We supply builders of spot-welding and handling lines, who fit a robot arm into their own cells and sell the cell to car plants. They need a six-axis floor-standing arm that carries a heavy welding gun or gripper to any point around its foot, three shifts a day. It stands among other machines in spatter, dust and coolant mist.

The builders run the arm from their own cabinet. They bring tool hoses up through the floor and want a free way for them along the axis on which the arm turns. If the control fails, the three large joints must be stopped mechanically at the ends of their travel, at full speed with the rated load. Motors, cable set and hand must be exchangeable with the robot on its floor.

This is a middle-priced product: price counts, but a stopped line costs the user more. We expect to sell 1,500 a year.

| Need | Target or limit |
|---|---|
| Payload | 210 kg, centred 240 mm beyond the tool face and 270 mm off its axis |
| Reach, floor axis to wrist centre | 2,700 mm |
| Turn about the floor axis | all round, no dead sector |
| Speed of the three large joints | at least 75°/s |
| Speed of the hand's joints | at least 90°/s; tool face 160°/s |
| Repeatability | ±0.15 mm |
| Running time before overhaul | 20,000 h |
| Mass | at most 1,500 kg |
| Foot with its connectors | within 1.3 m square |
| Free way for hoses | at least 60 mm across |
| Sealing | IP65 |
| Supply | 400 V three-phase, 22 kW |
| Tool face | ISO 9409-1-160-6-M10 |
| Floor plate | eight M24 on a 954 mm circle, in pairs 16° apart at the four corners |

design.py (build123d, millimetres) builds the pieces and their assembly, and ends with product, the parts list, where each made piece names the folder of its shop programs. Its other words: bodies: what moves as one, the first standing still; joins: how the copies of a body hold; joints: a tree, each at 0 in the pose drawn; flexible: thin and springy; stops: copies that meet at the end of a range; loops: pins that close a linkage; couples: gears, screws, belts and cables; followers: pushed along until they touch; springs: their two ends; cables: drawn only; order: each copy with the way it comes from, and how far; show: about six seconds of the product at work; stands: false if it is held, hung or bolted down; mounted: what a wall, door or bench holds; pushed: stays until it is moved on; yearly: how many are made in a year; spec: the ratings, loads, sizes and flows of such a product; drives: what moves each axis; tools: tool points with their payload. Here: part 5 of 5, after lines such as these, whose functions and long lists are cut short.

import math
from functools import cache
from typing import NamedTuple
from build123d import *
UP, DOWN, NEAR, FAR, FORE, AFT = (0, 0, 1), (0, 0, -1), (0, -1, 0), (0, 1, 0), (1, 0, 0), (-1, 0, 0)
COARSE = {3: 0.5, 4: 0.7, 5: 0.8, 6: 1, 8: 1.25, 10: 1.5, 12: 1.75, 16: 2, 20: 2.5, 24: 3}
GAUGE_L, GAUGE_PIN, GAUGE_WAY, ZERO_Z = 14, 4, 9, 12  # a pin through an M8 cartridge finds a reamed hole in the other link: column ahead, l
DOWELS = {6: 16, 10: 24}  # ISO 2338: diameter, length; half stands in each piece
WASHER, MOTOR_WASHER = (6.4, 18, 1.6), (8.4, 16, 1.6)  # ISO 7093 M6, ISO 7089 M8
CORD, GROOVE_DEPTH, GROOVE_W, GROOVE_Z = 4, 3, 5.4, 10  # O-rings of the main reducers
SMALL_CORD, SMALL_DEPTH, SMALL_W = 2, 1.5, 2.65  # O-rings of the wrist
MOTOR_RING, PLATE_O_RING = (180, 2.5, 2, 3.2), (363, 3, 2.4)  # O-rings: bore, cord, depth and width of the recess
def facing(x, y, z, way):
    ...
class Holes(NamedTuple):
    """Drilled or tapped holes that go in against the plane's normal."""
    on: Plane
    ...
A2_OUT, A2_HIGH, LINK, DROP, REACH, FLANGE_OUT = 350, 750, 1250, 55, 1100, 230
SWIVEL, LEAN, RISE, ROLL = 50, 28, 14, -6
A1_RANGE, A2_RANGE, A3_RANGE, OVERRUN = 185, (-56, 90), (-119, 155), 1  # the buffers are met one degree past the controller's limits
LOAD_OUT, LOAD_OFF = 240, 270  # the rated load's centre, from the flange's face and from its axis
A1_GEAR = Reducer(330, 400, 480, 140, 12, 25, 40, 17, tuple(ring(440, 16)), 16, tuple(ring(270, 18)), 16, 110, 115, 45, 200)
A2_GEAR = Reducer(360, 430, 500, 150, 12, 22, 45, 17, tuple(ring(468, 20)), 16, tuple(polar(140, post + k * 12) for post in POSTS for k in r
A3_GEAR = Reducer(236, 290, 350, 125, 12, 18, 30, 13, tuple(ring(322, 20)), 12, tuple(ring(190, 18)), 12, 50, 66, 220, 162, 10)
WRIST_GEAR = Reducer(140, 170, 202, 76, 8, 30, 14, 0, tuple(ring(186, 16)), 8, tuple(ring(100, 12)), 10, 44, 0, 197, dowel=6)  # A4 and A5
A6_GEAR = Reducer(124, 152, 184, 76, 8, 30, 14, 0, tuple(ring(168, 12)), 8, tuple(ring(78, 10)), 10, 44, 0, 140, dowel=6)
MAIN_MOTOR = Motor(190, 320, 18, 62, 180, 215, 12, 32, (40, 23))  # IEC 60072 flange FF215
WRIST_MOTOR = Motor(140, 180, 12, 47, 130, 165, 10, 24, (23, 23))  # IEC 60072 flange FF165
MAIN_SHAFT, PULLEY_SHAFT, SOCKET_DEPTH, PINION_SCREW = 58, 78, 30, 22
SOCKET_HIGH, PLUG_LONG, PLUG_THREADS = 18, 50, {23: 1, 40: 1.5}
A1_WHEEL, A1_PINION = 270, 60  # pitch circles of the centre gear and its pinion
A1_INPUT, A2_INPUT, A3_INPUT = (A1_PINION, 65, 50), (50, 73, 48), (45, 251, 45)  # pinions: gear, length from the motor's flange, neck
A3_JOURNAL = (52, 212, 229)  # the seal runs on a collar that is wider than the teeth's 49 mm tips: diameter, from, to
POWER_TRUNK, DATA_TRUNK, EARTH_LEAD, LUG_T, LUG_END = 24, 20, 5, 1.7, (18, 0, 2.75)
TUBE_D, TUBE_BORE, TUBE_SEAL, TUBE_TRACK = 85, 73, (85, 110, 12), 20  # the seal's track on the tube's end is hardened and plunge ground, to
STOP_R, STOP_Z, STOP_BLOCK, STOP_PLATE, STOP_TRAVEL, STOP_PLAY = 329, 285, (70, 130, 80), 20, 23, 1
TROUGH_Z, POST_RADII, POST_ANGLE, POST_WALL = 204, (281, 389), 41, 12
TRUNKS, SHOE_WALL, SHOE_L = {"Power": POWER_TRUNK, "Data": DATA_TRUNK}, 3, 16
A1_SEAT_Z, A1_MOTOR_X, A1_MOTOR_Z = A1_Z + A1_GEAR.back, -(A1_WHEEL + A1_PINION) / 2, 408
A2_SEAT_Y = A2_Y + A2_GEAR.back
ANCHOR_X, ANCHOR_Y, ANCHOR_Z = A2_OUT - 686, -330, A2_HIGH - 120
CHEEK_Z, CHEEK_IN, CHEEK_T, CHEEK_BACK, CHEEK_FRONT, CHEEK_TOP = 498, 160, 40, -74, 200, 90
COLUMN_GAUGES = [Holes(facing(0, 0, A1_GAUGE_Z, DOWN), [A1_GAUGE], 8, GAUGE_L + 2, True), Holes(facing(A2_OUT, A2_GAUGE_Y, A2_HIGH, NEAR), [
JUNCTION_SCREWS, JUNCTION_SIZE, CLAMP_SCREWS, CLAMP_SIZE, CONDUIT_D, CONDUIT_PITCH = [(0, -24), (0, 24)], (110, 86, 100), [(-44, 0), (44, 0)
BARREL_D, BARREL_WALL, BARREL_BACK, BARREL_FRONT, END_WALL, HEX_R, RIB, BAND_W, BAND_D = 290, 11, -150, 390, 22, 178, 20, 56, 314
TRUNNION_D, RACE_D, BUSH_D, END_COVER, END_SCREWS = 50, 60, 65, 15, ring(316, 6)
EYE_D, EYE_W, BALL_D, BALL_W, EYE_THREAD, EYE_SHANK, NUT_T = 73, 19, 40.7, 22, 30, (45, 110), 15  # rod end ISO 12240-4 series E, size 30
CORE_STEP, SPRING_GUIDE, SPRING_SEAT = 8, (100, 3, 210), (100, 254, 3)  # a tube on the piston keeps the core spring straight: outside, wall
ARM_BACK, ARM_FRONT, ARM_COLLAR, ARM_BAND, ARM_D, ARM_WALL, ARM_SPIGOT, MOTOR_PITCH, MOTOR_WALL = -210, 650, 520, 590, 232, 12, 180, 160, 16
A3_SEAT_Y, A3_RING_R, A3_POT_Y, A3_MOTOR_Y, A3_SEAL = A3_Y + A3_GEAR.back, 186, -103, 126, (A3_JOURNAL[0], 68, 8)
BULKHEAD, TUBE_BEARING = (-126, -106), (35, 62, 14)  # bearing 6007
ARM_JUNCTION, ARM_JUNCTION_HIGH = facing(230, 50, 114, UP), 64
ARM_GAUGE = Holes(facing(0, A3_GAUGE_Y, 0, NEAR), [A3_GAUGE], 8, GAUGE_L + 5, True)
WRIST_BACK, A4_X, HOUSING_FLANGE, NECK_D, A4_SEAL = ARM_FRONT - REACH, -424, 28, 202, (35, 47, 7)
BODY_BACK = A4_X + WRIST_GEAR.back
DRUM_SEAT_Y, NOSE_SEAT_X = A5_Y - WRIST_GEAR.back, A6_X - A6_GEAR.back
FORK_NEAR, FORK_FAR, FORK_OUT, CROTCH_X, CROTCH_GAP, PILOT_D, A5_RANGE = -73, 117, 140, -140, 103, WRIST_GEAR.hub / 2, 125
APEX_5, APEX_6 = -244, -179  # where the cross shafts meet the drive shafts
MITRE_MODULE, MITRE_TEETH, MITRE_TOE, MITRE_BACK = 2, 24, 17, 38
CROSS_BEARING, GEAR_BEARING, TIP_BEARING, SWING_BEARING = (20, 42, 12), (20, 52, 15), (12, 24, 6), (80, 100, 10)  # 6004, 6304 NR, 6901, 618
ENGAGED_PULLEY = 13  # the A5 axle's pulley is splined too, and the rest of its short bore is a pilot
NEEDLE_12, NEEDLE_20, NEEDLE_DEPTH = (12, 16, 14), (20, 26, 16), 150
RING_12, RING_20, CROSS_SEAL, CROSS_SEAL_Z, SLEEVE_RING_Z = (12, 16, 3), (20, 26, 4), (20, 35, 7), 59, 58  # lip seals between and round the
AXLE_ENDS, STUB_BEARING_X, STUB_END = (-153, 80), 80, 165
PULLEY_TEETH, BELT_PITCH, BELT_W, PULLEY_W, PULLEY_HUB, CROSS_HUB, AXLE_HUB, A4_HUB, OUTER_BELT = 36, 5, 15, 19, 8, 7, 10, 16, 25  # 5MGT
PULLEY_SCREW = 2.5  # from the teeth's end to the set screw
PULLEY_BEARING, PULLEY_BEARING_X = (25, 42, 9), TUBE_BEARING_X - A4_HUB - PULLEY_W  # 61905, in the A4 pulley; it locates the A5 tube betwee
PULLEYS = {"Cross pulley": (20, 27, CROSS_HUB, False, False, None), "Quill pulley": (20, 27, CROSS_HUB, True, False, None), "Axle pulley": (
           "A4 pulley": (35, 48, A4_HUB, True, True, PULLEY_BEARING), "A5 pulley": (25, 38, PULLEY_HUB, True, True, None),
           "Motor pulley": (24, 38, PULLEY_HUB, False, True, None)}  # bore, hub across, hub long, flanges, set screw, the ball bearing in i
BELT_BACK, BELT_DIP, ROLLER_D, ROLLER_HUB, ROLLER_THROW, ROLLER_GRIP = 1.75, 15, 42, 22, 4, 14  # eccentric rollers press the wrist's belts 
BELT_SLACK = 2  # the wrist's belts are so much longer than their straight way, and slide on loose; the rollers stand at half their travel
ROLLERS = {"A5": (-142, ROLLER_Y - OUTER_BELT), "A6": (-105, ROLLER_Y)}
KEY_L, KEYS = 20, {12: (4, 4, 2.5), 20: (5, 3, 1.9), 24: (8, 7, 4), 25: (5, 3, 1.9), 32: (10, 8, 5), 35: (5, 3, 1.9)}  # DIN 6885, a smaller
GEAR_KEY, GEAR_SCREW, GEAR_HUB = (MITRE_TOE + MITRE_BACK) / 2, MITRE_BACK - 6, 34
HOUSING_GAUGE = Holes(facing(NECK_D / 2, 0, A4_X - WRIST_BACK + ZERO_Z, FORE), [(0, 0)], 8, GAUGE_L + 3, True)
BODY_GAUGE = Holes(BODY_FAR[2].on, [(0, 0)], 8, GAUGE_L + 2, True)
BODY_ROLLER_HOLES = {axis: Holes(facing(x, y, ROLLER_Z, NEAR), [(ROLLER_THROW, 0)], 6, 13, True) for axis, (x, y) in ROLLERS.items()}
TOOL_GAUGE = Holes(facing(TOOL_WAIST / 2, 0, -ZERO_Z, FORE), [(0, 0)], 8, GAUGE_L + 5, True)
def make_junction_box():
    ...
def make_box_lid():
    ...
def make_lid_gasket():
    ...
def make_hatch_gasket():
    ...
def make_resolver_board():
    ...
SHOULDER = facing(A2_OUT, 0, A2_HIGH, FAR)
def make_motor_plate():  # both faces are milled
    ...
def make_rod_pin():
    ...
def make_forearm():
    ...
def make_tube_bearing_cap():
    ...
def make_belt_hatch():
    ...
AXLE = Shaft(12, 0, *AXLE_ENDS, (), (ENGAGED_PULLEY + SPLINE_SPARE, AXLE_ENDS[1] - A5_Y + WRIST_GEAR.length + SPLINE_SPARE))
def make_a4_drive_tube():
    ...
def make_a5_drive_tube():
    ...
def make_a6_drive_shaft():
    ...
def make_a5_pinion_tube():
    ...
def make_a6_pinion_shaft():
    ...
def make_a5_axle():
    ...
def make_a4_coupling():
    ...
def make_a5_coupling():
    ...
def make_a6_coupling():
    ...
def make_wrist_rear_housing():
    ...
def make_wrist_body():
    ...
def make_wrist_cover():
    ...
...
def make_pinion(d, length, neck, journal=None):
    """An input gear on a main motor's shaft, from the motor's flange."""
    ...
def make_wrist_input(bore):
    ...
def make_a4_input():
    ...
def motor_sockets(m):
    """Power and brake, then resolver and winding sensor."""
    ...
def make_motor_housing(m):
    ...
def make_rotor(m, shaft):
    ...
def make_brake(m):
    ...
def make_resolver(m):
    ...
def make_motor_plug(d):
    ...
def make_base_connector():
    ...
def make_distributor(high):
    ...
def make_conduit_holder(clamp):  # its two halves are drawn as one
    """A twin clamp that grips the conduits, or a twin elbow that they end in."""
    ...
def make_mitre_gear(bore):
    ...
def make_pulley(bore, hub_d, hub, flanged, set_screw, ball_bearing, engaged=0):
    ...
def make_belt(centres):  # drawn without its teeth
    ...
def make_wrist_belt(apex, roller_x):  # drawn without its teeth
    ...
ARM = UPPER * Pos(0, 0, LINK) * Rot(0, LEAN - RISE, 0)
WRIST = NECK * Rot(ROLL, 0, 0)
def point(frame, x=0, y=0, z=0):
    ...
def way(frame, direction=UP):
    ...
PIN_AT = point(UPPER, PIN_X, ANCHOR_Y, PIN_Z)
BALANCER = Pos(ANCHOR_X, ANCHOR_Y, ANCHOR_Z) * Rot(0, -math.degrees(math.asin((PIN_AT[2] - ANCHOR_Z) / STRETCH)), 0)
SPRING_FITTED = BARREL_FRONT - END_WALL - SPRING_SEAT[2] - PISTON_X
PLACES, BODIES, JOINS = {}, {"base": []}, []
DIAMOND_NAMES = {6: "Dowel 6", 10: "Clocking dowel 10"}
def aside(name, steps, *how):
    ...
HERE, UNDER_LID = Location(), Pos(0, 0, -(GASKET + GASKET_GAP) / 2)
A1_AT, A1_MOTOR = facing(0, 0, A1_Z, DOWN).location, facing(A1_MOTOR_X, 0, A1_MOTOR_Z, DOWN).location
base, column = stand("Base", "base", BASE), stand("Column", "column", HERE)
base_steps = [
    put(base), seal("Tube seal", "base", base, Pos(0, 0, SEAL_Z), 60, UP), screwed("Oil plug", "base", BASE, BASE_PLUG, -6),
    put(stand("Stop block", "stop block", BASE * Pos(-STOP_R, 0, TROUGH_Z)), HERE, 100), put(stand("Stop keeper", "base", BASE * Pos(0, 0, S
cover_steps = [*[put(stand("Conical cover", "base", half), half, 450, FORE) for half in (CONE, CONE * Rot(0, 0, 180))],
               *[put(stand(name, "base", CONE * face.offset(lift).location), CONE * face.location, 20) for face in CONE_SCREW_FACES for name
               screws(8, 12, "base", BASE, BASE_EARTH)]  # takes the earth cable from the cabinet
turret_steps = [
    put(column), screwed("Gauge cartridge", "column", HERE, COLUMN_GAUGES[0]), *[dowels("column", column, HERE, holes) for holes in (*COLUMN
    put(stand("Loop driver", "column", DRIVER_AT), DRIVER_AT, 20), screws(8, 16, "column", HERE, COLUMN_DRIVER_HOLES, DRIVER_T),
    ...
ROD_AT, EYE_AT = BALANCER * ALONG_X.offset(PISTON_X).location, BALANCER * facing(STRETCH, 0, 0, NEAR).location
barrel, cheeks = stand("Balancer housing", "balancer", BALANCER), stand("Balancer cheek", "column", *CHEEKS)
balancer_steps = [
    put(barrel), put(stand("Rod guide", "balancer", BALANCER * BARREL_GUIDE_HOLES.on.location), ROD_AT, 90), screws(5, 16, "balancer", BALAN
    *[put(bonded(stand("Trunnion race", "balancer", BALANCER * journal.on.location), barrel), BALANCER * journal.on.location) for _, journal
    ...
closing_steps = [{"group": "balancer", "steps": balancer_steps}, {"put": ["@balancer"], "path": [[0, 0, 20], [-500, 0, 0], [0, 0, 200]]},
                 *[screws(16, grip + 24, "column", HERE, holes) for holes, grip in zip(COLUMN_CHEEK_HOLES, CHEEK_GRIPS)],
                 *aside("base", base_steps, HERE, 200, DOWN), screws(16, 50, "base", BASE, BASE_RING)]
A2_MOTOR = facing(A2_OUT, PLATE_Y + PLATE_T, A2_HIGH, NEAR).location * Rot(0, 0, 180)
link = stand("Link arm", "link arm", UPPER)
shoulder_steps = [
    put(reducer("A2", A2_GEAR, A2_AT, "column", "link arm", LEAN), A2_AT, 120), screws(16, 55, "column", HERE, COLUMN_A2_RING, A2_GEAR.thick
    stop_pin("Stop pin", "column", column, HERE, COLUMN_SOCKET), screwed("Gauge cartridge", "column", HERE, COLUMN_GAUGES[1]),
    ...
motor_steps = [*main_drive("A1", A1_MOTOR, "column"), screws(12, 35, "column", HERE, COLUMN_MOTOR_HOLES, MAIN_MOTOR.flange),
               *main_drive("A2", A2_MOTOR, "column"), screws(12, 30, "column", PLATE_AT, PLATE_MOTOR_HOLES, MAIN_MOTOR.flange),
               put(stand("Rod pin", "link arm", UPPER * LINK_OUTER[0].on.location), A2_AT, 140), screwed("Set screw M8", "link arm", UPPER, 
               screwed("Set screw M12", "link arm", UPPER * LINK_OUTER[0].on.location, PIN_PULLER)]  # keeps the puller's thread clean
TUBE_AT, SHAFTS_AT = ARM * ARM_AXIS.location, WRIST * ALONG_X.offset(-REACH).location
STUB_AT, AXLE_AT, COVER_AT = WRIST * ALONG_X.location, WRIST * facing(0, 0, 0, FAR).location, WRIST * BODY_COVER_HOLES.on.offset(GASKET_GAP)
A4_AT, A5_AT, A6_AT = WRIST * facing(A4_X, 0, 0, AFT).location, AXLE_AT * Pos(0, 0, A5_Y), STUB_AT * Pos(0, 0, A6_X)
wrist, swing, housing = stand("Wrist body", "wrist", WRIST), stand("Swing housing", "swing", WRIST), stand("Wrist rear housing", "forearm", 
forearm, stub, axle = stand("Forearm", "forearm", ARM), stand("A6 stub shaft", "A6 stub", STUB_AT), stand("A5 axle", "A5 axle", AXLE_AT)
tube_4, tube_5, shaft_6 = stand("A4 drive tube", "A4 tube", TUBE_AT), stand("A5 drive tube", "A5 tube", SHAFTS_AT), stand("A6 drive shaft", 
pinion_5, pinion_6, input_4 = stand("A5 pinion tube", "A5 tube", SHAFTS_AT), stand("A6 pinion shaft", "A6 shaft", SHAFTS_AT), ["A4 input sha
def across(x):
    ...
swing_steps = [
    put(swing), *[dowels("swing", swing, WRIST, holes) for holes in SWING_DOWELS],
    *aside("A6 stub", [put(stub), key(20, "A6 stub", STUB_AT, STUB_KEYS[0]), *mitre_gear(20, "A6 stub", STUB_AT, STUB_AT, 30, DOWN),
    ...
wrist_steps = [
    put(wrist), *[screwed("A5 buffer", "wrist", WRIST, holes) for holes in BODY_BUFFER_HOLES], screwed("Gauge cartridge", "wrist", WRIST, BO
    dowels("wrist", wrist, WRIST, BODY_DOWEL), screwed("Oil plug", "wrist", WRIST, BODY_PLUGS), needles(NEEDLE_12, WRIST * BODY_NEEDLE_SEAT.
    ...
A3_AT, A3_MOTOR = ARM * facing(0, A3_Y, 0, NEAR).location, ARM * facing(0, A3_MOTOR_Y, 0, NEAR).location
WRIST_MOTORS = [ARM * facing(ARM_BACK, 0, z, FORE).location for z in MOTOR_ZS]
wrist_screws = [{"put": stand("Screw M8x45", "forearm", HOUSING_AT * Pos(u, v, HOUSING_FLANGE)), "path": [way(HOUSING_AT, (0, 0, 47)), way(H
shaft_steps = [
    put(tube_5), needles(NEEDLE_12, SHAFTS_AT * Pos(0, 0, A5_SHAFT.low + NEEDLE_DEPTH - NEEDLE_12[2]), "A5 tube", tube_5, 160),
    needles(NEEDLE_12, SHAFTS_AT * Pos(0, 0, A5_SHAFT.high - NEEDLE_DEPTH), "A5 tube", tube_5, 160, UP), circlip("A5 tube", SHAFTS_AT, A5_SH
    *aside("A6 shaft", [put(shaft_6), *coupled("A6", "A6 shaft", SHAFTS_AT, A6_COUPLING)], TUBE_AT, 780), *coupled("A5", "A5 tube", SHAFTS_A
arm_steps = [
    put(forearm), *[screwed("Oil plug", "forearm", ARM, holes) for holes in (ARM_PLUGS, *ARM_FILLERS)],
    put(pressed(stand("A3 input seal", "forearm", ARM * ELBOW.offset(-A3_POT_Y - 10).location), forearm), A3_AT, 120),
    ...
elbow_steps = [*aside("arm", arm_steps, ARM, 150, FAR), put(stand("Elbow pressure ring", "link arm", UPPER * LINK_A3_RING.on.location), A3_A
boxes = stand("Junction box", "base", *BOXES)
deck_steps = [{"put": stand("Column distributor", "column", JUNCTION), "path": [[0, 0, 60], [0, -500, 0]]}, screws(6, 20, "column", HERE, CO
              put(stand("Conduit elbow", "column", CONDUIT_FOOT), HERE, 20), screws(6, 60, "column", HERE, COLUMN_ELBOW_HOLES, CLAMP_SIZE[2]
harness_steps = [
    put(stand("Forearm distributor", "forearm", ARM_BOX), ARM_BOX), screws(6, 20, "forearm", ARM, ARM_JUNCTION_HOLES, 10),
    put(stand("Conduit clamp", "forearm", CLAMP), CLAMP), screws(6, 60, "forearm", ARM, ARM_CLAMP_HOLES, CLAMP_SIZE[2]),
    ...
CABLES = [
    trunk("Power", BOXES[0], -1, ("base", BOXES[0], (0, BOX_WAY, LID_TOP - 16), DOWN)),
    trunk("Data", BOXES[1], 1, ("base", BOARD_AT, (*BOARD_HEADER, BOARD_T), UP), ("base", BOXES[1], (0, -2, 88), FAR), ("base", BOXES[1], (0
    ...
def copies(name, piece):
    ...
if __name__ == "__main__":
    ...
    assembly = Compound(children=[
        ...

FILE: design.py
        *copies("Earth lug", make_earth_lug()),  # Earth lug
        *copies("Motor plate", make_motor_plate()),  # Motor plate
        *copies("Plate O-ring", make_o_ring(*PLATE_O_RING[:2])),  # Plate O-ring
        *copies("Bonded seal", make_plain_ring(8.7, 14, 1)),  # Bonded seal
        *copies("Main motor housing", make_motor_housing(MAIN_MOTOR)),  # Main motor housing
        *copies("Main motor brake", make_brake(MAIN_MOTOR)),  # Main motor brake
        *copies("Main motor resolver", make_resolver(MAIN_MOTOR)),  # Main motor resolver
        *copies("Main motor rotor", make_rotor(MAIN_MOTOR, MAIN_SHAFT)),  # Main motor rotor
        *copies("A1 pinion", make_pinion(*A1_INPUT)),  # A1 pinion
        *copies("Set screw M6", make_set_screw(6, 6)),  # Set screw M6
        *copies("Motor O-ring", make_o_ring(*MOTOR_RING[:2])),  # Motor O-ring
        *copies("A2 pinion", make_pinion(*A2_INPUT)),  # A2 pinion
        *copies("Rod pin", make_rod_pin()),  # Rod pin
        *copies("Set screw M8", make_set_screw(8, 25)),  # Set screw M8
        *copies("Set screw M12", make_set_screw(12, 12)),  # Set screw M12
        *copies("Wrist body", make_wrist_body()),  # Wrist body
        *copies("Swing housing", make_swing_housing()),  # Swing housing
        *copies("Wrist rear housing", make_wrist_rear_housing()),  # Wrist rear housing
        *copies("Forearm", make_forearm()),  # Forearm
        *copies("A6 stub shaft", make_a6_stub_shaft()),  # A6 stub shaft
        *copies("A5 axle", make_a5_axle()),  # A5 axle
        *copies("A4 drive tube", make_a4_drive_tube()),  # A4 drive tube
        *copies("A5 drive tube", make_a5_drive_tube()),  # A5 drive tube
        *copies("A6 drive shaft", make_a6_drive_shaft()),  # A6 drive shaft
        *copies("A5 pinion tube", make_a5_pinion_tube()),  # A5 pinion tube
        *copies("A6 pinion shaft", make_a6_pinion_shaft()),  # A6 pinion shaft
        *copies("A4 coupling", make_a4_coupling()),  # A4 coupling
        *copies("A5 coupling", make_a5_coupling()),  # A5 coupling
        *copies("A6 coupling", make_a6_coupling()),  # A6 coupling
        *copies("Key 5x3", make_key(20)),  # Key 5x3
        *copies("Mitre gear 20", make_mitre_gear(20)),  # Mitre gear 20
        *copies("Set screw M4", make_set_screw(4, 6)),  # Set screw M4
        *copies("Set screw M4x4", make_set_screw(4, 4)),  # Set screw M4x4
        *copies("Bearing 6304 outer ring", make_outer_ring(*GEAR_BEARING, snap_ring=True)),  # Bearing 6304 outer ring
        *copies("Bearing 6304 inner ring", make_inner_ring(*GEAR_BEARING)),  # Bearing 6304 inner ring
        *copies("Circlip", make_circlip(20)),  # Circlip
        *copies("Circlip 12", make_circlip(12)),  # Circlip 12
        *copies("Circlip 25", make_circlip(25)),  # Circlip 25
        *copies("Circlip 35", make_circlip(35)),  # Circlip 35
        *copies("Bearing retainer", make_bearing_retainer()),  # Bearing retainer
        *copies("Wrist reducer case", make_reducer_case(WRIST_GEAR)),  # Wrist reducer case
        *copies("Wrist main bearing", make_main_bearing(WRIST_GEAR)),  # Wrist main bearing
        *copies("Wrist output seal", make_output_seal(WRIST_GEAR)),  # Wrist output seal
        *copies("Wrist reducer carrier", make_reducer_carrier(WRIST_GEAR)),  # Wrist reducer carrier
        *copies("Wrist lobed disc", make_lobed_disc(WRIST_GEAR)),  # Wrist lobed disc
        *copies("Wrist case O-ring", make_o_ring(WRIST_GEAR.case - 2 * SMALL_DEPTH, SMALL_CORD)),  # Wrist case O-ring
        *copies("A6 reducer case", make_reducer_case(A6_GEAR)),  # A6 reducer case
        *copies("A6 main bearing", make_main_bearing(A6_GEAR)),  # A6 main bearing
        *copies("A6 output seal", make_output_seal(A6_GEAR)),  # A6 output seal
        *copies("A6 reducer carrier", make_reducer_carrier(A6_GEAR)),  # A6 reducer carrier
        *copies("A6 lobed disc", make_lobed_disc(A6_GEAR)),  # A6 lobed disc
        *copies("A6 case O-ring", make_o_ring(A6_GEAR.case - 2 * SMALL_DEPTH, SMALL_CORD)),  # A6 case O-ring
        *copies("A6 input shaft", make_wrist_input(20)),  # A6 input shaft
        *copies("A5 input shaft", make_wrist_input(AXLE.d)),  # A5 input shaft
        *copies("A5 buffer", make_buffer(36, 6, 6, 8)),  # A5 buffer
        *copies("Key 4x4", make_key(12)),  # Key 4x4
        *copies("Mitre gear 12", make_mitre_gear(12)),  # Mitre gear 12
        *copies("Bearing 6901 outer ring", make_outer_ring(*TIP_BEARING)),  # Bearing 6901 outer ring
        *copies("Bearing 6901 inner ring", make_inner_ring(*TIP_BEARING)),  # Bearing 6901 inner ring
        *copies("End cap", make_end_cap()),  # End cap
        *copies("Needle bearing 12 cup", make_needle_cup(*NEEDLE_12)),  # Needle bearing 12 cup
        *copies("Needle bearing 12 rollers", make_needle_cage(*NEEDLE_12)),  # Needle bearing 12 rollers
        *copies("Shaft seal 12", make_slim_seal(*RING_12)),  # Shaft seal 12
        *copies("Shaft collar", make_shaft_collar()),  # Shaft collar
        *copies("Centring plug", make_centring_plug()),  # Centring plug
        *copies("A5 cross shaft", make_a5_cross_shaft()),  # A5 cross shaft
        *copies("Cross sleeve", make_cross_sleeve()),  # Cross sleeve
        *copies("Cross seal", make_seal(*CROSS_SEAL)),  # Cross seal
        *copies("Sleeve O-ring", make_o_ring(*SLEEVE_RING)),  # Sleeve O-ring
        *copies("Bearing 6004 outer ring", make_outer_ring(*CROSS_BEARING)),  # Bearing 6004 outer ring
        *copies("Bearing 6004 inner ring", make_inner_ring(*CROSS_BEARING)),  # Bearing 6004 inner ring
        *copies("Pulley spacer", make_pulley_spacer()),  # Pulley spacer
        *copies("Cross pulley", make_pulley(*PULLEYS["Cross pulley"])),  # Cross pulley
        *copies("A6 cross shaft", make_a6_cross_shaft()),  # A6 cross shaft
        *copies("Quill", make_quill()),  # Quill
        *copies("Trunnion sleeve", make_trunnion_sleeve()),  # Trunnion sleeve
        *copies("Bearing 61816 outer ring", make_outer_ring(*SWING_BEARING)),  # Bearing 61816 outer ring
        *copies("Bearing 61816 inner ring", make_inner_ring(*SWING_BEARING)),  # Bearing 61816 inner ring
        *copies("Quill pulley", make_pulley(*PULLEYS["Quill pulley"])),  # Quill pulley
        *copies("A6 belt", make_wrist_belt(APEX_6, ROLLERS["A6"][0])),  # A6 belt
        *copies("Tension roller hub", make_tension_roller_hub()),  # Tension roller hub
        *copies("Tension roller wheel", make_tension_roller_wheel()),  # Tension roller wheel
        *copies("Axle pulley", make_pulley(*PULLEYS["Axle pulley"], ENGAGED_PULLEY)),  # Axle pulley
        *copies("A5 belt", make_wrist_belt(APEX_5, ROLLERS["A5"][0])),  # A5 belt
        *copies("Cover gasket", make_cover_gasket()),  # Cover gasket
        *copies("Wrist cover", make_wrist_cover()),  # Wrist cover
        *copies("Painted plug", make_painted_plug()),  # Painted plug
        *copies("A4 input shaft", make_a4_input()),  # A4 input shaft
        *copies("Needle bearing 20 cup", make_needle_cup(*NEEDLE_20)),  # Needle bearing 20 cup
        *copies("Needle bearing 20 rollers", make_needle_cage(*NEEDLE_20)),  # Needle bearing 20 rollers
        *copies("Shaft seal 20", make_slim_seal(*RING_20)),  # Shaft seal 20
        *copies("A4 input seal", make_seal(*A4_SEAL)),  # A4 input seal
        *copies("Tool flange", make_tool_flange()),  # Tool flange
        *copies("A3 input seal", make_seal(*A3_SEAL)),  # A3 input seal
        *copies("A3 reducer case", make_reducer_case(A3_GEAR)),  # A3 reducer case
        *copies("A3 main bearing", make_main_bearing(A3_GEAR)),  # A3 main bearing
        *copies("A3 output seal", make_output_seal(A3_GEAR)),  # A3 output seal
        *copies("A3 reducer carrier", make_reducer_carrier(A3_GEAR)),  # A3 reducer carrier
        *copies("A3 lobed disc", make_lobed_disc(A3_GEAR)),  # A3 lobed disc
        *copies("A3 crank", make_crank(A3_GEAR, A3_INPUT[0])),  # A3 crank
        *copies("A3 case O-ring", make_o_ring(A3_GEAR.case - 2 * GROOVE_DEPTH, CORD)),  # A3 case O-ring
        *copies("A3 face O-ring", make_o_ring(A3_GEAR.face_ring, CORD)),  # A3 face O-ring
        *copies("Bearing 6007 outer ring", make_outer_ring(*TUBE_BEARING)),  # Bearing 6007 outer ring
        *copies("Bearing 6007 inner ring", make_inner_ring(*TUBE_BEARING)),  # Bearing 6007 inner ring
        *copies("Tube bearing cap", make_tube_bearing_cap()),  # Tube bearing cap
        *copies("Bearing 61905 outer ring", make_outer_ring(*PULLEY_BEARING)),  # Bearing 61905 outer ring
        *copies("Bearing 61905 inner ring", make_inner_ring(*PULLEY_BEARING)),  # Bearing 61905 inner ring
        *copies("Washer M8", make_plain_ring(*MOTOR_WASHER)),  # Washer M8
        *copies("A4 pulley", make_pulley(*PULLEYS["A4 pulley"])),  # A4 pulley
        *copies("A5 pulley", make_pulley(*PULLEYS["A5 pulley"])),  # A5 pulley
        *copies("Wrist motor housing", make_motor_housing(WRIST_MOTOR)),  # Wrist motor housing
        *copies("Wrist motor brake", make_brake(WRIST_MOTOR)),  # Wrist motor brake
        *copies("Wrist motor resolver", make_resolver(WRIST_MOTOR)),  # Wrist motor resolver
        *copies("Wrist motor rotor", make_rotor(WRIST_MOTOR, PULLEY_SHAFT)),  # Wrist motor rotor
        *copies("Motor pulley", make_pulley(*PULLEYS["Motor pulley"])),  # Motor pulley
        *copies("Motor belt", make_belt(MOTOR_PITCH)),  # Motor belt
        *copies("A6 motor rotor", make_rotor(WRIST_MOTOR, 0)),  # A6 motor rotor
        *copies("Hatch gasket", make_hatch_gasket()),  # Hatch gasket
        *copies("Belt hatch", make_belt_hatch()),  # Belt hatch
        *copies("A3 pinion", make_pinion(*A3_INPUT, A3_JOURNAL)),  # A3 pinion
        *copies("Junction box", make_junction_box()),  # Junction box
        *copies("Column distributor", make_distributor(JUNCTION_SIZE[2])),  # Column distributor
        *copies("Conduit elbow", make_conduit_holder(clamp=False)),  # Conduit elbow
        *copies("Forearm distributor", make_distributor(ARM_JUNCTION_HIGH)),  # Forearm distributor
        *copies("Conduit clamp", make_conduit_holder(clamp=True)),  # Conduit clamp
        *copies("Conduit collar", make_conduit_collar()),  # Conduit collar
        *copies("Motor plug", make_motor_plug(23)),  # Motor plug
        *copies("Main power plug", make_motor_plug(40)),  # Main power plug
        *copies("Power frame", make_entry_frame(("Power", 0))),  # Power frame
        *copies("Data frame", make_entry_frame(("Data", 0))),  # Data frame
        *copies("Resolver board", make_resolver_board()),  # Resolver board
        *copies("Lid gasket", make_lid_gasket()),  # Lid gasket
        *copies("Box lid", make_box_lid()),  # Box lid
        *copies("Power connector", make_base_connector()),  # Power connector
        *copies("Data connector", make_base_connector()),  # Data connector
        *copies("Screw M3x8", make_screw(3, 8)),  # Screw M3x8
        *copies("Screw M4x8", make_screw(4, 8)),  # Screw M4x8
        *copies("Screw M5x12", make_screw(5, 12)),  # Screw M5x12
        *copies("Screw M5x16", make_screw(5, 16)),  # Screw M5x16
        *copies("Screw M5x25", make_screw(5, 25)),  # Screw M5x25
        *copies("Screw M5x30", make_screw(5, 30)),  # Screw M5x30
        *copies("Screw M6x12", make_screw(6, 12)),  # Screw M6x12
        *copies("Screw M6x20", make_screw(6, 20)),  # Screw M6x20
        *copies("Screw M6x25", make_screw(6, 25)),  # Screw M6x25
        *copies("Screw M6x60", make_screw(6, 60)),  # Screw M6x60
        *copies("Screw M8x12", make_screw(8, 12)),  # Screw M8x12
        *copies("Screw M8x16", make_screw(8, 16)),  # Screw M8x16
        *copies("Screw M8x30", make_screw(8, 30)),  # Screw M8x30
        *copies("Screw M8x40", make_screw(8, 40)),  # Screw M8x40
        *copies("Screw M8x45", make_screw(8, 45)),  # Screw M8x45
        *copies("Screw M10x25", make_screw(10, 25)),  # Screw M10x25
        *copies("Screw M10x45", make_screw(10, 45)),  # Screw M10x45
        *copies("Screw M10x55", make_screw(10, 55)),  # Screw M10x55
        *copies("Screw M12x30", make_screw(12, 30)),  # Screw M12x30
        *copies("Screw M12x35", make_screw(12, 35)),  # Screw M12x35
        *copies("Screw M12x40", make_screw(12, 40)),  # Screw M12x40
        *copies("Screw M12x55", make_screw(12, 55)),  # Screw M12x55
        *copies("Screw M16x50", make_screw(16, 50)),  # Screw M16x50
        *copies("Screw M16x55", make_screw(16, 55)),  # Screw M16x55
        *copies("Screw M16x80", make_screw(16, 80)),  # Screw M16x80
        *copies("Screw M16x150", make_screw(16, 150)),  # Screw M16x150
        *copies("Screw M20x50", make_screw(20, 50)),  # Screw M20x50
    ])

ORANGE, BLACK, GREY = "#f26a0f paint", "#1b1d1a paint", "#66696a paint"
SCREW_FINISHES = {"M8x30": ORANGE, "M8x45": ORANGE, "M12x55": ORANGE, "M6x60": "zinc steel", "M16x80": "zinc steel"}  # the rings of screws at elbow and wrist are painted with the arm


def thread(male, d, start, end, pitch=None):
    return {"male": male, "d": d, "pitch": pitch or COARSE[d], "from": list(start), "to": list(end)}


def stud(d, length, pitch=None):
    return [thread(True, d, (0, 0, 0), (0, 0, -length), pitch)]


def radial_thread(d, hub, bore, z):
    return [thread(False, d, (hub / 2, 0, z), (bore / 2, 0, z))]


def tapped(*features):
    return [thread(False, f.d, point(place), point(place, z=-f.depth), f.pitch) for f in features if f.tapped for place in f.places()]


def made(material, finish, *names, **more):
    return {name: {"folder": name.lower().replace(" ", "_"), "material": material, "finish": finish, **more} for name in names}


def unit(bought, parts, material="steel", finish="steel", **more):
    """A bought unit; each part has its grams, or (grams, words of its own)."""
    return {name: {"bought": bought, "material": material, "finish": finish, **more, **({"grams": v[0], **v[1]} if isinstance(v, tuple) else {"grams": v})} for name, v in parts.items()}


def hub_threads(g):
    return {"threads": tapped(Holes(Plane.XY, g.hub_holes, g.hub_screw, 2 * g.hub_screw, True))}


def reducer_unit(axis, g, torque, tilt, case, carrier, disc, crank, race, pinion, neck):
    return unit(f"cycloidal reducer {g.flange}, oil-filled, with main bearings, O-rings and input gear, {torque} N m, tilting moment {tilt} kN m", {
        f"{axis} reducer case": (case, {"finish": "#3d4142 paint"}), f"{axis} reducer carrier": (carrier, {"finish": "blackened steel", **({} if g is A2_GEAR else hub_threads(g))}), f"{axis} lobed disc": disc,
        f"{axis} crank": crank, f"{axis} main bearing": race, f"{axis} output seal": (150, {"material": "rubber FKM", "finish": "black rubber"}),
        **{f"{axis} {where} O-ring": (12, {"material": "rubber NBR", "finish": "black rubber"}) for where in ("case", "face")},
        f"{axis} pinion": (pinion, {"threads": radial_thread(6, neck, MAIN_MOTOR.shaft, PINION_SCREW)}),
        **({"A1 centre gear": 11000} if g is A1_GEAR else {})}, "hardened steel")


def wrist_unit(kind, g, torque, tilt, case, carrier, disc, race, inputs):
    return unit(f"cycloidal reducer {g.flange}, sealed, with main bearings, O-ring and hollow input splined to order, {torque} N m, tilting moment {tilt} kN m", {
        f"{kind} reducer case": (case, {"finish": ORANGE}), f"{kind} reducer carrier": (carrier, hub_threads(g)), f"{kind} lobed disc": disc, f"{kind} main bearing": race,
        f"{kind} output seal": (10, {"material": "rubber FKM", "finish": "black rubber"}), f"{kind} case O-ring": (2, {"material": "rubber NBR", "finish": "black rubber"}), **inputs}, "hardened steel")


def motor_unit(kind, m, rating, housing_grams, brake, rotors):
    sockets = [thread(True, d, point(s.location, z=SOCKET_HIGH), point(s.location, z=6), PLUG_THREADS[d]) for s, d in zip(motor_sockets(m), m.plugs)]
    return unit(f"AC servomotor 400 V {rating} with 24 V holding brake, resolver and winding sensor", {
        f"{kind} motor housing": (housing_grams, {"finish": "#33383a paint", "threads": sockets}), f"{kind} motor brake": brake, f"{kind} motor resolver": 250, **rotors})


def hinge(name, on, moves, frame, z=0, **more):
    return {"name": name, "type": "hinge", "on": on, "moves": moves, "at": point(frame, z=z), "axis": way(frame), **more}


def follows(joint, drive, between, **how):
    return {"follows": joint, "drive": drive, "between": between, **how}


A1_RATIO, A3_POSE = A1_WHEEL / A1_PINION, 90 + LEAN - RISE

product = {
    "name": "Six-axis robot arm, 210 kg",
    "yearly": 1500,
    "pieces": {
        **made("ductile iron", ORANGE, "Base"),
        **made("ductile iron", ORANGE, "Column", threads=tapped(*COLUMN_GAUGES)),
        **made("aluminium A356", BLACK, "Balancer housing"),
        **made("aluminium A356", ORANGE, "Link arm", "Swing housing", "Wrist cover"),
        **made("aluminium A356", ORANGE, "Forearm", threads=tapped(ARM_GAUGE)),
        **made("aluminium A356", ORANGE, "Wrist body", threads=tapped(BODY_GAUGE)),
        **made("aluminium A356", BLACK, "Junction box"),
        **made("aluminium 6061-T6", ORANGE, "Wrist rear housing", threads=tapped(HOUSING_GAUGE)),
        **made("aluminium 5052-H32", BLACK, "Box lid"),
        **made("aluminium 5052-H32", ORANGE, "Belt hatch"),
        **made("ABS", "black plastic", "Conical cover"),
        **made("rubber NBR", "black rubber", "Cover gasket", "Hatch gasket", "Lid gasket"),
        **made("aluminium 6061-T6", BLACK, "Balancer cover"),
        **made("structural steel S355", GREY, "Balancer cheek"),
        **made("structural steel S355", BLACK, "Motor plate"),
        **made("structural steel S355", "blackened steel", "Stop keeper", "Loop driver", "Piston", "Spring guide", "Spring seat", "Bearing retainer", "Tube bearing cap"),
        **made("wear steel 450 HB", ORANGE, "Elbow pressure ring"),
        **made("wear steel 450 HB", "blackened steel", "Wrist pressure ring"),
        **made("hardened shaft steel", "blackened steel", "Balancer rod"),
        **made("hardened shaft steel", "ground steel", "A4 drive tube", "A5 drive tube", "A6 drive shaft", "A5 pinion tube", "A6 pinion shaft", "A5 axle"),
        **made("alloy steel 42CrMo4", "blackened steel", "Rod pin", "Stop pin", "Elbow stop pin", "A5 cross shaft", "A6 cross shaft", "Quill", "A6 stub shaft", "A4 coupling", "A5 coupling", "A6 coupling"),
        **made("alloy steel 42CrMo4", "blackened steel", "Tool flange", threads=tapped(TOOL_GAUGE)),
        **made("steel C45", "blackened steel", "Cable tube", "Cross sleeve", "Trunnion sleeve", "Pulley spacer", "Eye spacer", "Centring plug"),
        **made("free-cutting steel 11SMnPb30", "blackened steel", "Gauge cartridge", threads=[thread(True, 8, (0, 0, -2.5), (0, 0, -GAUGE_L))]),
        **made("phosphor bronze", "bronze", "Rod guide"),
        **made("spring steel", "blackened steel", "Outer spring", "Inner spring", "Core spring"),
        **made("FR4", "green", "Resolver board"),
        **reducer_unit("A1", A1_GEAR, 4000, 20, 34000, 44000, 8000, 2000, 2600, 700, A1_INPUT[2]),
        **reducer_unit("A2", A2_GEAR, 6000, 15, 36000, 58000, 12000, 2700, 3200, 550, A2_INPUT[2]),
        **reducer_unit("A3", A3_GEAR, 4400, 9, 17000, 22000, 4200, 1000, 1400, 2780, A3_INPUT[2]),
        **wrist_unit("Wrist", WRIST_GEAR, 1200, 3, 3900, 4700, 920, 330, {"A4 input shaft": 860, "A5 input shaft": 760}),
        **wrist_unit("A6", A6_GEAR, 780, 2, 3300, 3600, 700, 260, {"A6 input shaft": 690}),
        **motor_unit("Main", MAIN_MOTOR, "5 kW at 3000 rpm, 32 N m at standstill, 76 N m peak at 40 A up to 3400 rpm,", 16500, 2200, {"Main motor rotor": 7000}),
        **motor_unit("Wrist", WRIST_MOTOR, "2.5 kW at 3000 rpm, 10 N m at standstill, 21 N m peak at 16 A up to 4500 rpm, shaft keyed or splined to order,", 7800, 1200, {"Wrist motor rotor": 2900, "A6 motor rotor": 2600}),

        **{f"Mitre gear {bore}": {"bought": f"mitre gear, module 2, 24 teeth, hardened, bored to order: {bore} H7, keyway {KEYS[bore][0]}, M4", "material": "hardened steel", "finish": "steel", "grams": grams,
                                  "threads": radial_thread(4, GEAR_HUB, bore, GEAR_SCREW)} for bore, grams in ((20, 140), (12, 170))},
        **unit(f"eccentric belt tension roller {ROLLER_D} x 19 on sealed bearings, 4 mm throw, for M6", {"Tension roller hub": 55, "Tension roller wheel": 140}),
        **unit("shaft collar DIN 705 A, 20 x 32 x 14", {"Shaft collar": 52}, threads=radial_thread(6, 32, 20, 7)),
        **unit("hardened inner race IR 50 x 60 x 40", {"Trunnion race": 270}, "bearing steel", "ground steel"),
        **unit("drawn cup needle roller bearing HK 1214-2RS, {} x {} x {}, greased".format(*NEEDLE_12), {"Needle bearing 12 cup": 4, "Needle bearing 12 rollers": 4}, "bearing steel"),
        **unit("drawn cup needle roller bearing HK 2016-2RS, {} x {} x {}, greased".format(*NEEDLE_20), {"Needle bearing 20 cup": 8, "Needle bearing 20 rollers": 10}, "bearing steel"),
        **{f"Shaft seal {size[0]}": {"bought": "lip seal for needle bearings G {} x {} x {}".format(*size), "material": "rubber NBR", "finish": "black rubber", "grams": grams} for size, grams in ((RING_12, 0.6), (RING_20, 1.8))},
        "Dowel 10": {"bought": f"ISO2338 10x{DOWELS[10]}"},
        **{DIAMOND_NAMES[d]: {"bought": f"straight locating dowel pin {d} x {DOWELS[d]}, hardened and ground, shank m6, diamond head f7", "material": "hardened steel", "finish": "ground steel", "grams": grams}
           for d, grams in ((6, 2.8), (10, 12))},
        **{f"{kind} frame": {"bought": f"split cable entry frame 100 x 52 x 17, IP65, with gasket and slit strain-relief inserts for {sizes} mm", "material": "PA6", "finish": "black plastic", "grams": 85}
           for kind, sizes in (*TRUNKS.items(), ("Trunk", f"{POWER_TRUNK} and {DATA_TRUNK}"))},
        **unit(f"split twin glide clip for cables of {POWER_TRUNK} and {DATA_TRUNK} mm", {"Loop shoe": 14}, "acetal (POM)", "black plastic"),
        **{f"{kind} trunk clip": {"bought": f"lined cable clamp DIN 3016, {cable_d} x 15", "material": "steel", "finish": "zinc steel", "grams": cable_d / 2} for kind, cable_d in TRUNKS.items()},
        **unit("bonded seal M8, 8.7 x 14 x 1, nitrile, 400 bar", {"Bonded seal": 0.55}, finish="zinc steel"),  # ring and lip are drawn as one
        **unit("bare ring terminal 6 mm2, M6", {"Earth lug": 2.1}, "copper, tinned", "tin"),
        **unit("large washer ISO 7093 M6, 6.4 x 18 x 1.6", {"Large washer": 2.8}, finish="blackened steel"),
        **unit("thin nut ISO 8675, M30 x 2", {"Lock nut": 110}, finish="blackened steel", threads=[thread(False, EYE_THREAD, (0, 0, 0), (0, 0, NUT_T), 2)]),
        **{name: {"bought": f"timing pulley 5MGT, 36 teeth, 15 mm belt, {'splined' if name == 'Axle pulley' else 'keyed'} bore {bore}, hub {hub_d}" + ", recessed to order" * bool(recess), "material": "steel", "finish": "blackened steel", "grams": 320,
                  "threads": radial_thread(4, hub_d, bore, hub - PULLEY_SCREW) * screw} for name, (bore, hub_d, hub, _, screw, recess) in PULLEYS.items()},
        **{name: {"bought": f"timing belt 5MGT-{2 * centres + PULLEY_TEETH * BELT_PITCH + slack}-15, polyurethane with carbon cords, 900 N working pull", "material": "TPU", "finish": "black rubber", "grams": 30, "flexible": True}
           for name, centres, slack in (("Motor belt", MOTOR_PITCH, 0), ("A5 belt", -APEX_5, BELT_SLACK), ("A6 belt", -APEX_6, BELT_SLACK))},
        **{f"Bearing {number} {race} ring": {"bought": "ball bearing {}-2RS, {} x {} x {}".format(number, *size) + ", NR with snap ring" * (number == 6304), "material": "bearing steel", "finish": "ground steel", "grams": round(share * grams, 1)}
           for number, size, grams in ((6004, CROSS_BEARING, 69), (6007, TUBE_BEARING, 155), (61905, PULLEY_BEARING, 42), (6304, GEAR_BEARING, 144), (6901, TIP_BEARING, 11), (61816, SWING_BEARING, 150))
           for race, share in (("outer", 0.7), ("inner", 0.3))},
        **unit(f"wrapped bush ISO 3547, {RACE_D} x {BUSH_D} x {CHEEK_T}", {"Trunnion bush": 150}, "bronze", "bronze"),
        **{name: {"bought": "rotary shaft seal {} x {} x {}, type A, nbr".format(*size), "material": "rubber NBR", "finish": "black rubber", "grams": grams}
           for name, size, grams in (("Tube seal", TUBE_SEAL, 80), ("A3 input seal", A3_SEAL, 22), ("A4 input seal", A4_SEAL, 12), ("Cross seal", CROSS_SEAL, 9))},
        **unit("bore sealing cap 24 x 7", {"End cap": 5}, "rubber NBR", "black rubber"),
        **unit("rod end ISO 12240-4 series E, bore 30, male M30 x 2, maintenance-free",
               {"Rod eye": (730, {"threads": [thread(True, EYE_THREAD, (-EYE_SHANK[0], 0, 0), (-EYE_SHANK[1], 0, 0), 2)]}), "Rod eye ball": 90}, finish="blackened steel"),
        **unit("crush pad 56 x 70 x 70, pre-crushed aluminium honeycomb of 32 MPa between steel plates, polyurethane face, two holes; 118 kN over 39 mm", {"Shoulder buffer pad": 440}, finish="#1b1d1a plastic"),
        **unit("crush pad 40 x 70 x 70, pre-crushed aluminium honeycomb of 22 MPa between steel plates, polyurethane face, two holes; 57 kN over 39 mm", {"Elbow buffer pad": 300}, finish="#1b1d1a plastic"),
        **unit("crush block 70 x 80 x 130, pre-crushed aluminium honeycomb of 16 MPa between steel plates, polyurethane faces; 90 kN over 63 mm", {"Stop block": 1500}, finish="#3d4142 plastic"),
        **unit("stop buffer 36 x 6, polyurethane on a steel plate, stud M6", {"A5 buffer": 22}, finish="#3d4142 plastic", threads=stud(6, 8)),
        **unit("taper screw plug DIN906 M16x1.5, steel, hexagon socket 8", {"Oil plug": 12.3}, finish="zinc steel", threads=stud(16, 10, 1.5)),  # all plugs go in with thread sealant
        **unit("screw plug DIN908 M16x1.5, painted", {"Painted plug": 22}, finish=ORANGE, threads=stud(16, 12, 1.5)),
        **unit(f"parallel key DIN 6885-3 A 5 x 3 x {KEY_L}", {"Key 5x3": 2.2}),
        **unit(f"parallel key DIN 6885 A 4 x 4 x {KEY_L}", {"Key 4x4": 2.4}),
        **unit("external circlip DIN 471, 20 x 1.2", {"Circlip": 1.3}, "spring steel", "blackened steel"),
        **unit("external circlip DIN 471, 12 x 1", {"Circlip 12": 0.5}, "spring steel", "blackened steel"),
        **unit("snap ring for shafts SW 25", {"Circlip 25": 1.3}, "spring steel", "blackened steel"),
        **unit("snap ring for shafts SW 35", {"Circlip 35": 3}, "spring steel", "blackened steel"),
        **unit("keyed circular plug M23, 630 V 30 A", {"Motor plug": 90}, "zinc", "nickel", threads=[thread(False, 23, (0, 0, 6), (0, 0, SOCKET_HIGH), 1)]),
        **unit("keyed circular plug M40, 630 V 70 A", {"Main power plug": 260}, "zinc", "nickel", threads=[thread(False, 40, (0, 0, 6), (0, 0, SOCKET_HIGH), PLUG_THREADS[40])]),
        **unit("heavy-duty bulkhead connector 24B, six modules of 4 contacts and earth, 830 V 40 A", {"Power connector": 340}, "aluminium", GREY),
        **unit("heavy-duty bulkhead connector 24B, signal insert 50 V 5 A", {"Data connector": 300}, "aluminium", GREY),
        **unit("split conduit distributor 110 x 86 x 100 with strain reliefs; the cores pass uncut", {"Column distributor": 420}, "PA6", "black plastic"),
        **unit("split conduit distributor 110 x 86 x 64 with strain reliefs; the cores pass uncut", {"Forearm distributor": 320}, "PA6", "black plastic"),
        **unit("split twin conduit clip with two ears, for 34 mm", {"Conduit collar": 55}, "PA6", "#3d4142 plastic"),
        **unit("twin flanged conduit elbow, size 29", {"Conduit elbow": 190}, "PA6", "black plastic"),
        **unit("split twin conduit clamp, for 34 mm", {"Conduit clamp": 160}, "PA6", "black plastic"),
        **{name: {"bought": "ISO4762 " + name.split()[1], "finish": SCREW_FINISHES.get(name.split()[1], "blackened steel")} for name in PLACES if name.startswith("Screw")},
        "Button screw": {"bought": "ISO7380 M6x12"},
        "Washer M8": {"bought": "ISO7089 M8"},
        "Set screw M4x4": {"bought": "ISO4026 M4x4"},
        "Set screw M12": {"bought": "ISO4026 M12x12", "finish": "zinc steel"},
        **{f"Set screw M{d}": {"bought": f"ISO4026 M{d}x{length}"} for d, length in ((4, 6), (6, 6), (8, 25))},
        **{name: {"bought": "ORING {}x{}".format(*size), "material": "rubber NBR"} for name, size in (("Motor O-ring", MOTOR_RING), ("Plate O-ring", PLATE_O_RING), ("Sleeve O-ring", SLEEVE_RING))},
    },
    "bodies": BODIES,
    "joins": JOINS,
    "joints": [
        hinge("A1", "base", "column", HERE, A1_SEAT_Z, range=[-A1_RANGE - SWIVEL, A1_RANGE - SWIVEL]),
        hinge("A2", "column", "link arm", SHOULDER.location, A2_SEAT_Y, range=[LEAN + end for end in A2_RANGE]),
        hinge("A3", "link arm", "forearm", ARM * facing(0, A3_SEAT_Y, 0, FAR).location, range=[end - A3_POSE for end in A3_RANGE]),
        hinge("A4", "forearm", "wrist", STUB_AT, BODY_BACK, range=[-350 - ROLL, 350 - ROLL]),
        hinge("A5", "wrist", "swing", AXLE_AT, range=[-A5_RANGE, A5_RANGE]),
        hinge("A6", "swing", "flange", A6_AT, range=[-350, 350]),
        hinge("A1 centre gear", "column", "A1 centre gear", A1_AT, -A1_GEAR.length / 2),
        hinge("A1 rotor", "column", "A1 rotor", A1_MOTOR),
        hinge("A2 rotor", "column", "A2 rotor", A2_MOTOR),
        hinge("A3 rotor", "forearm", "A3 rotor", A3_MOTOR),
        hinge("A4 tube", "forearm", "A4 tube", TUBE_AT, BULKHEAD[0]),
        hinge("A4 rotor", "forearm", "A4 rotor", WRIST_MOTORS[0]),
        hinge("A5 axle", "wrist", "A5 axle", AXLE_AT, DRUM_SEAT_Y),
        hinge("A5 cross", "wrist", "A5 cross", across(APEX_5), MITRE_BACK),
        hinge("A5 tube", "wrist", "A5 tube", STUB_AT, APEX_5 - MITRE_BACK),
        hinge("A5 rotor", "forearm", "A5 rotor", WRIST_MOTORS[1]),
        hinge("A6 stub", "swing", "A6 stub", STUB_AT, STUB_BEARING_X),
        hinge("quill", "swing", "quill", across(0), MITRE_BACK),
        hinge("A6 cross", "wrist", "A6 cross", across(APEX_6), MITRE_BACK),
        hinge("A6 shaft", "wrist", "A6 shaft", STUB_AT, CROTCH_X),
        *[hinge(f"{axis} roller", "wrist", f"{axis} roller", WRIST * holes.on.location, PULLEY_W / 2) for axis, holes in BODY_ROLLER_HOLES.items()],
        hinge("trunnion", "column", "balancer", facing(ANCHOR_X, ANCHOR_Y, ANCHOR_Z, FAR).location, range=[-30, 8]),
        {"name": "rod", "type": "slide", "on": "balancer", "moves": "rod", "at": point(BALANCER, BARREL_FRONT), "axis": way(ROD_AT), "range": [-30, 185]},
        hinge("trailing stop", "base", "stop block", HERE, TROUGH_Z + STOP_BLOCK[2] / 2, range=[-STOP_TRAVEL, STOP_TRAVEL]),
    ],
    "stops": [{"joint": "trailing stop", "at": at, "between": ["Stop block-1", "Base-1"]} for at in (-STOP_TRAVEL, STOP_TRAVEL)],
    "followers": [{"joint": "trailing stop", "between": ["Stop block-1", "Column-1"], "pushed": True}],
    "loops": [{"between": ["rod", "link arm"], "at": PIN_AT, "axis": list(FAR)}],
    # A turn of A4 also adds one turn at the motors of A5 and A6, and a turn of A5 one at the motor of A6. The controller allows for it; these couples leave it out
    "couples": [
        follows("A1 centre gear", "A1", ["A1 centre gear-1", "A1 crank-1"], ratio=A1_GEAR.ratio, unit=True),
        follows("A1 rotor", "A1 centre gear", ["A1 pinion-1", "A1 centre gear-1"], ratio=-A1_RATIO, unit=True),
        follows("A2 rotor", "A2", ["A2 pinion-1", "A2 crank-1"], ratio=-A2_GEAR.ratio, unit=True),
        follows("A3 rotor", "A3", ["A3 pinion-1", "A3 crank-1"], ratio=A3_GEAR.ratio, unit=True),
        follows("A4 tube", "A4", ["A4 input shaft-1", "Wrist reducer case-2"], ratio=WRIST_GEAR.ratio, unit=True),
        follows("A4 rotor", "A4 tube", ["Motor pulley-1", "A4 pulley-1"], belt="Motor belt-1"),
        follows("A5 axle", "A5", ["A5 input shaft-1", "Wrist reducer case-1"], ratio=WRIST_GEAR.ratio, unit=True),
        follows("A5 cross", "A5 axle", ["Cross pulley-1", "Axle pulley-1"], belt="A5 belt-1"),
        follows("A5 tube", "A5 cross", ["Mitre gear 20-2", "Mitre gear 20-3"], ratio=1),
        follows("A5 rotor", "A5 tube", ["Motor pulley-2", "A5 pulley-1"], belt="Motor belt-2"),
        follows("A6 stub", "A6", ["A6 input shaft-1", "A6 reducer carrier-1"], ratio=1 - A6_GEAR.ratio, unit=True),
        follows("quill", "A6 stub", ["Mitre gear 20-5", "Mitre gear 20-1"], ratio=-1),
        follows("A6 cross", "quill", ["Cross pulley-2", "Quill pulley-1"], belt="A6 belt-1"),
        follows("A6 shaft", "A6 cross", ["Mitre gear 12-1", "Mitre gear 20-4"], ratio=1),
    ],
    "drives": [
        {"joint": "A1", "by": ["Main motor housing-1", "Main motor rotor-1"], "rated": 4000, "peak": 10000, "speed": 86, "brake": True},
        {"joint": "A2", "by": ["Main motor housing-2", "Main motor rotor-2"], "rated": 6000, "peak": 15000, "speed": 84, "brake": True},
        {"joint": "A3", "by": ["Main motor housing-3", "Main motor rotor-3"], "rated": 4400, "peak": 11000, "speed": 84, "brake": True},
        {"joint": "A4", "by": ["Wrist motor housing-1", "Wrist motor rotor-1"], "rated": 1200, "peak": 3000, "speed": 100, "brake": True},
        {"joint": "A5", "by": ["Wrist motor housing-2", "Wrist motor rotor-2"], "rated": 1200, "peak": 3000, "speed": 110, "brake": True, "with": "A4"},  # the rated load asks 1150 N m of A4 and A5
        {"joint": "A6", "by": ["Wrist motor housing-3", "A6 motor rotor-1"], "rated": 780, "peak": 1950, "speed": 184, "brake": True, "with": "A4"},
    ],
    "tools": [{"on": "Tool flange-1", "at": point(WRIST, FLANGE_OUT), "payload_kg": 210}],
    "springs": [{"copy": name, "from": ["balancer", point(ROD_AT, z=SPRING_FITTED)], "to": ["rod", point(ROD_AT, z=z)]}
                for name, z in (("Outer spring-1", 0), ("Inner spring-1", 0), ("Core spring-1", CORE_STEP))],
    # The cabinet holds the drives, the brake outputs and the two-channel stop circuit, which cuts the drives and drops the brakes.
    # Motor rail: six inverters on a 600 V link, 17 A steady and 40 A peak on 4 mm2 for each of A1 to A3, 8 and 16 A on 1.5 mm2 for A4 to A6. Brake rail: 24 V, 6 A.
    #   Both, with the earth wire, go by the power connector (20 of its 24 contacts) and the 24 mm trunk to the column's distributor; from there 11 mm leads reach
    #   the motors and brakes of A1 and A2, and the first conduit reaches the forearm's distributor and the 11 mm leads of A3 to A6.
    # Trunks, conduits and leads are sleeves round loose cores, which run uncut from the base to each plug; the resolvers' pairs are screened. The set is made up and tested on the bench.
    # The cabinet fuses each rail, and trips a drive on overcurrent or on its winding sensor. Boxes, base, column, link arm and forearm each have an earth stud.
    # Data rail: 24 V, 0.5 A and a serial line go by the data connector and the 5 mm lead to the resolver board. Its 20 mm trunk, the second conduit
    #   and the 8 mm leads reach the resolver and the winding sensor of each motor.
    "cables": CABLES,
    "order": [*aside("turret", turret_steps + deck_steps + shoulder_steps + closing_steps), *motor_steps, *elbow_steps, *harness_steps],
    "show": [
        {"move": {"A1": -60, "A2": 62, "A3": -22, "A4": 6, "A5": 64}, "seconds": 1.5},
        {"move": {"A2": 70, "A3": -16, "A5": 50, "A6": 90}, "seconds": 0.8},
        {"move": {"A2": 30, "A3": -10, "A5": 84}, "seconds": 0.9},
        {"move": {"A1": 50, "A2": 76, "A3": -62, "A4": 90, "A5": -50, "A6": -90}, "seconds": 1.8},
        {"move": {"A1": 0, "A2": 0, "A3": 0, "A4": 0, "A5": 0, "A6": 0}, "seconds": 1.5},
    ],
    "stands": False,
    "mounted": ["Base-1"],
    "spec": {"grams": 1250000, "volts": 400, "watts": 22000, "mates": [["Tool flange-1", "PCD 160"]],
             "loads": [{"on": "Tool flange-1", "newtons": 2060, "way": list(DOWN), "at": point(WRIST, FLANGE_OUT + LOAD_OUT, 0, -LOAD_OFF)}]},
}
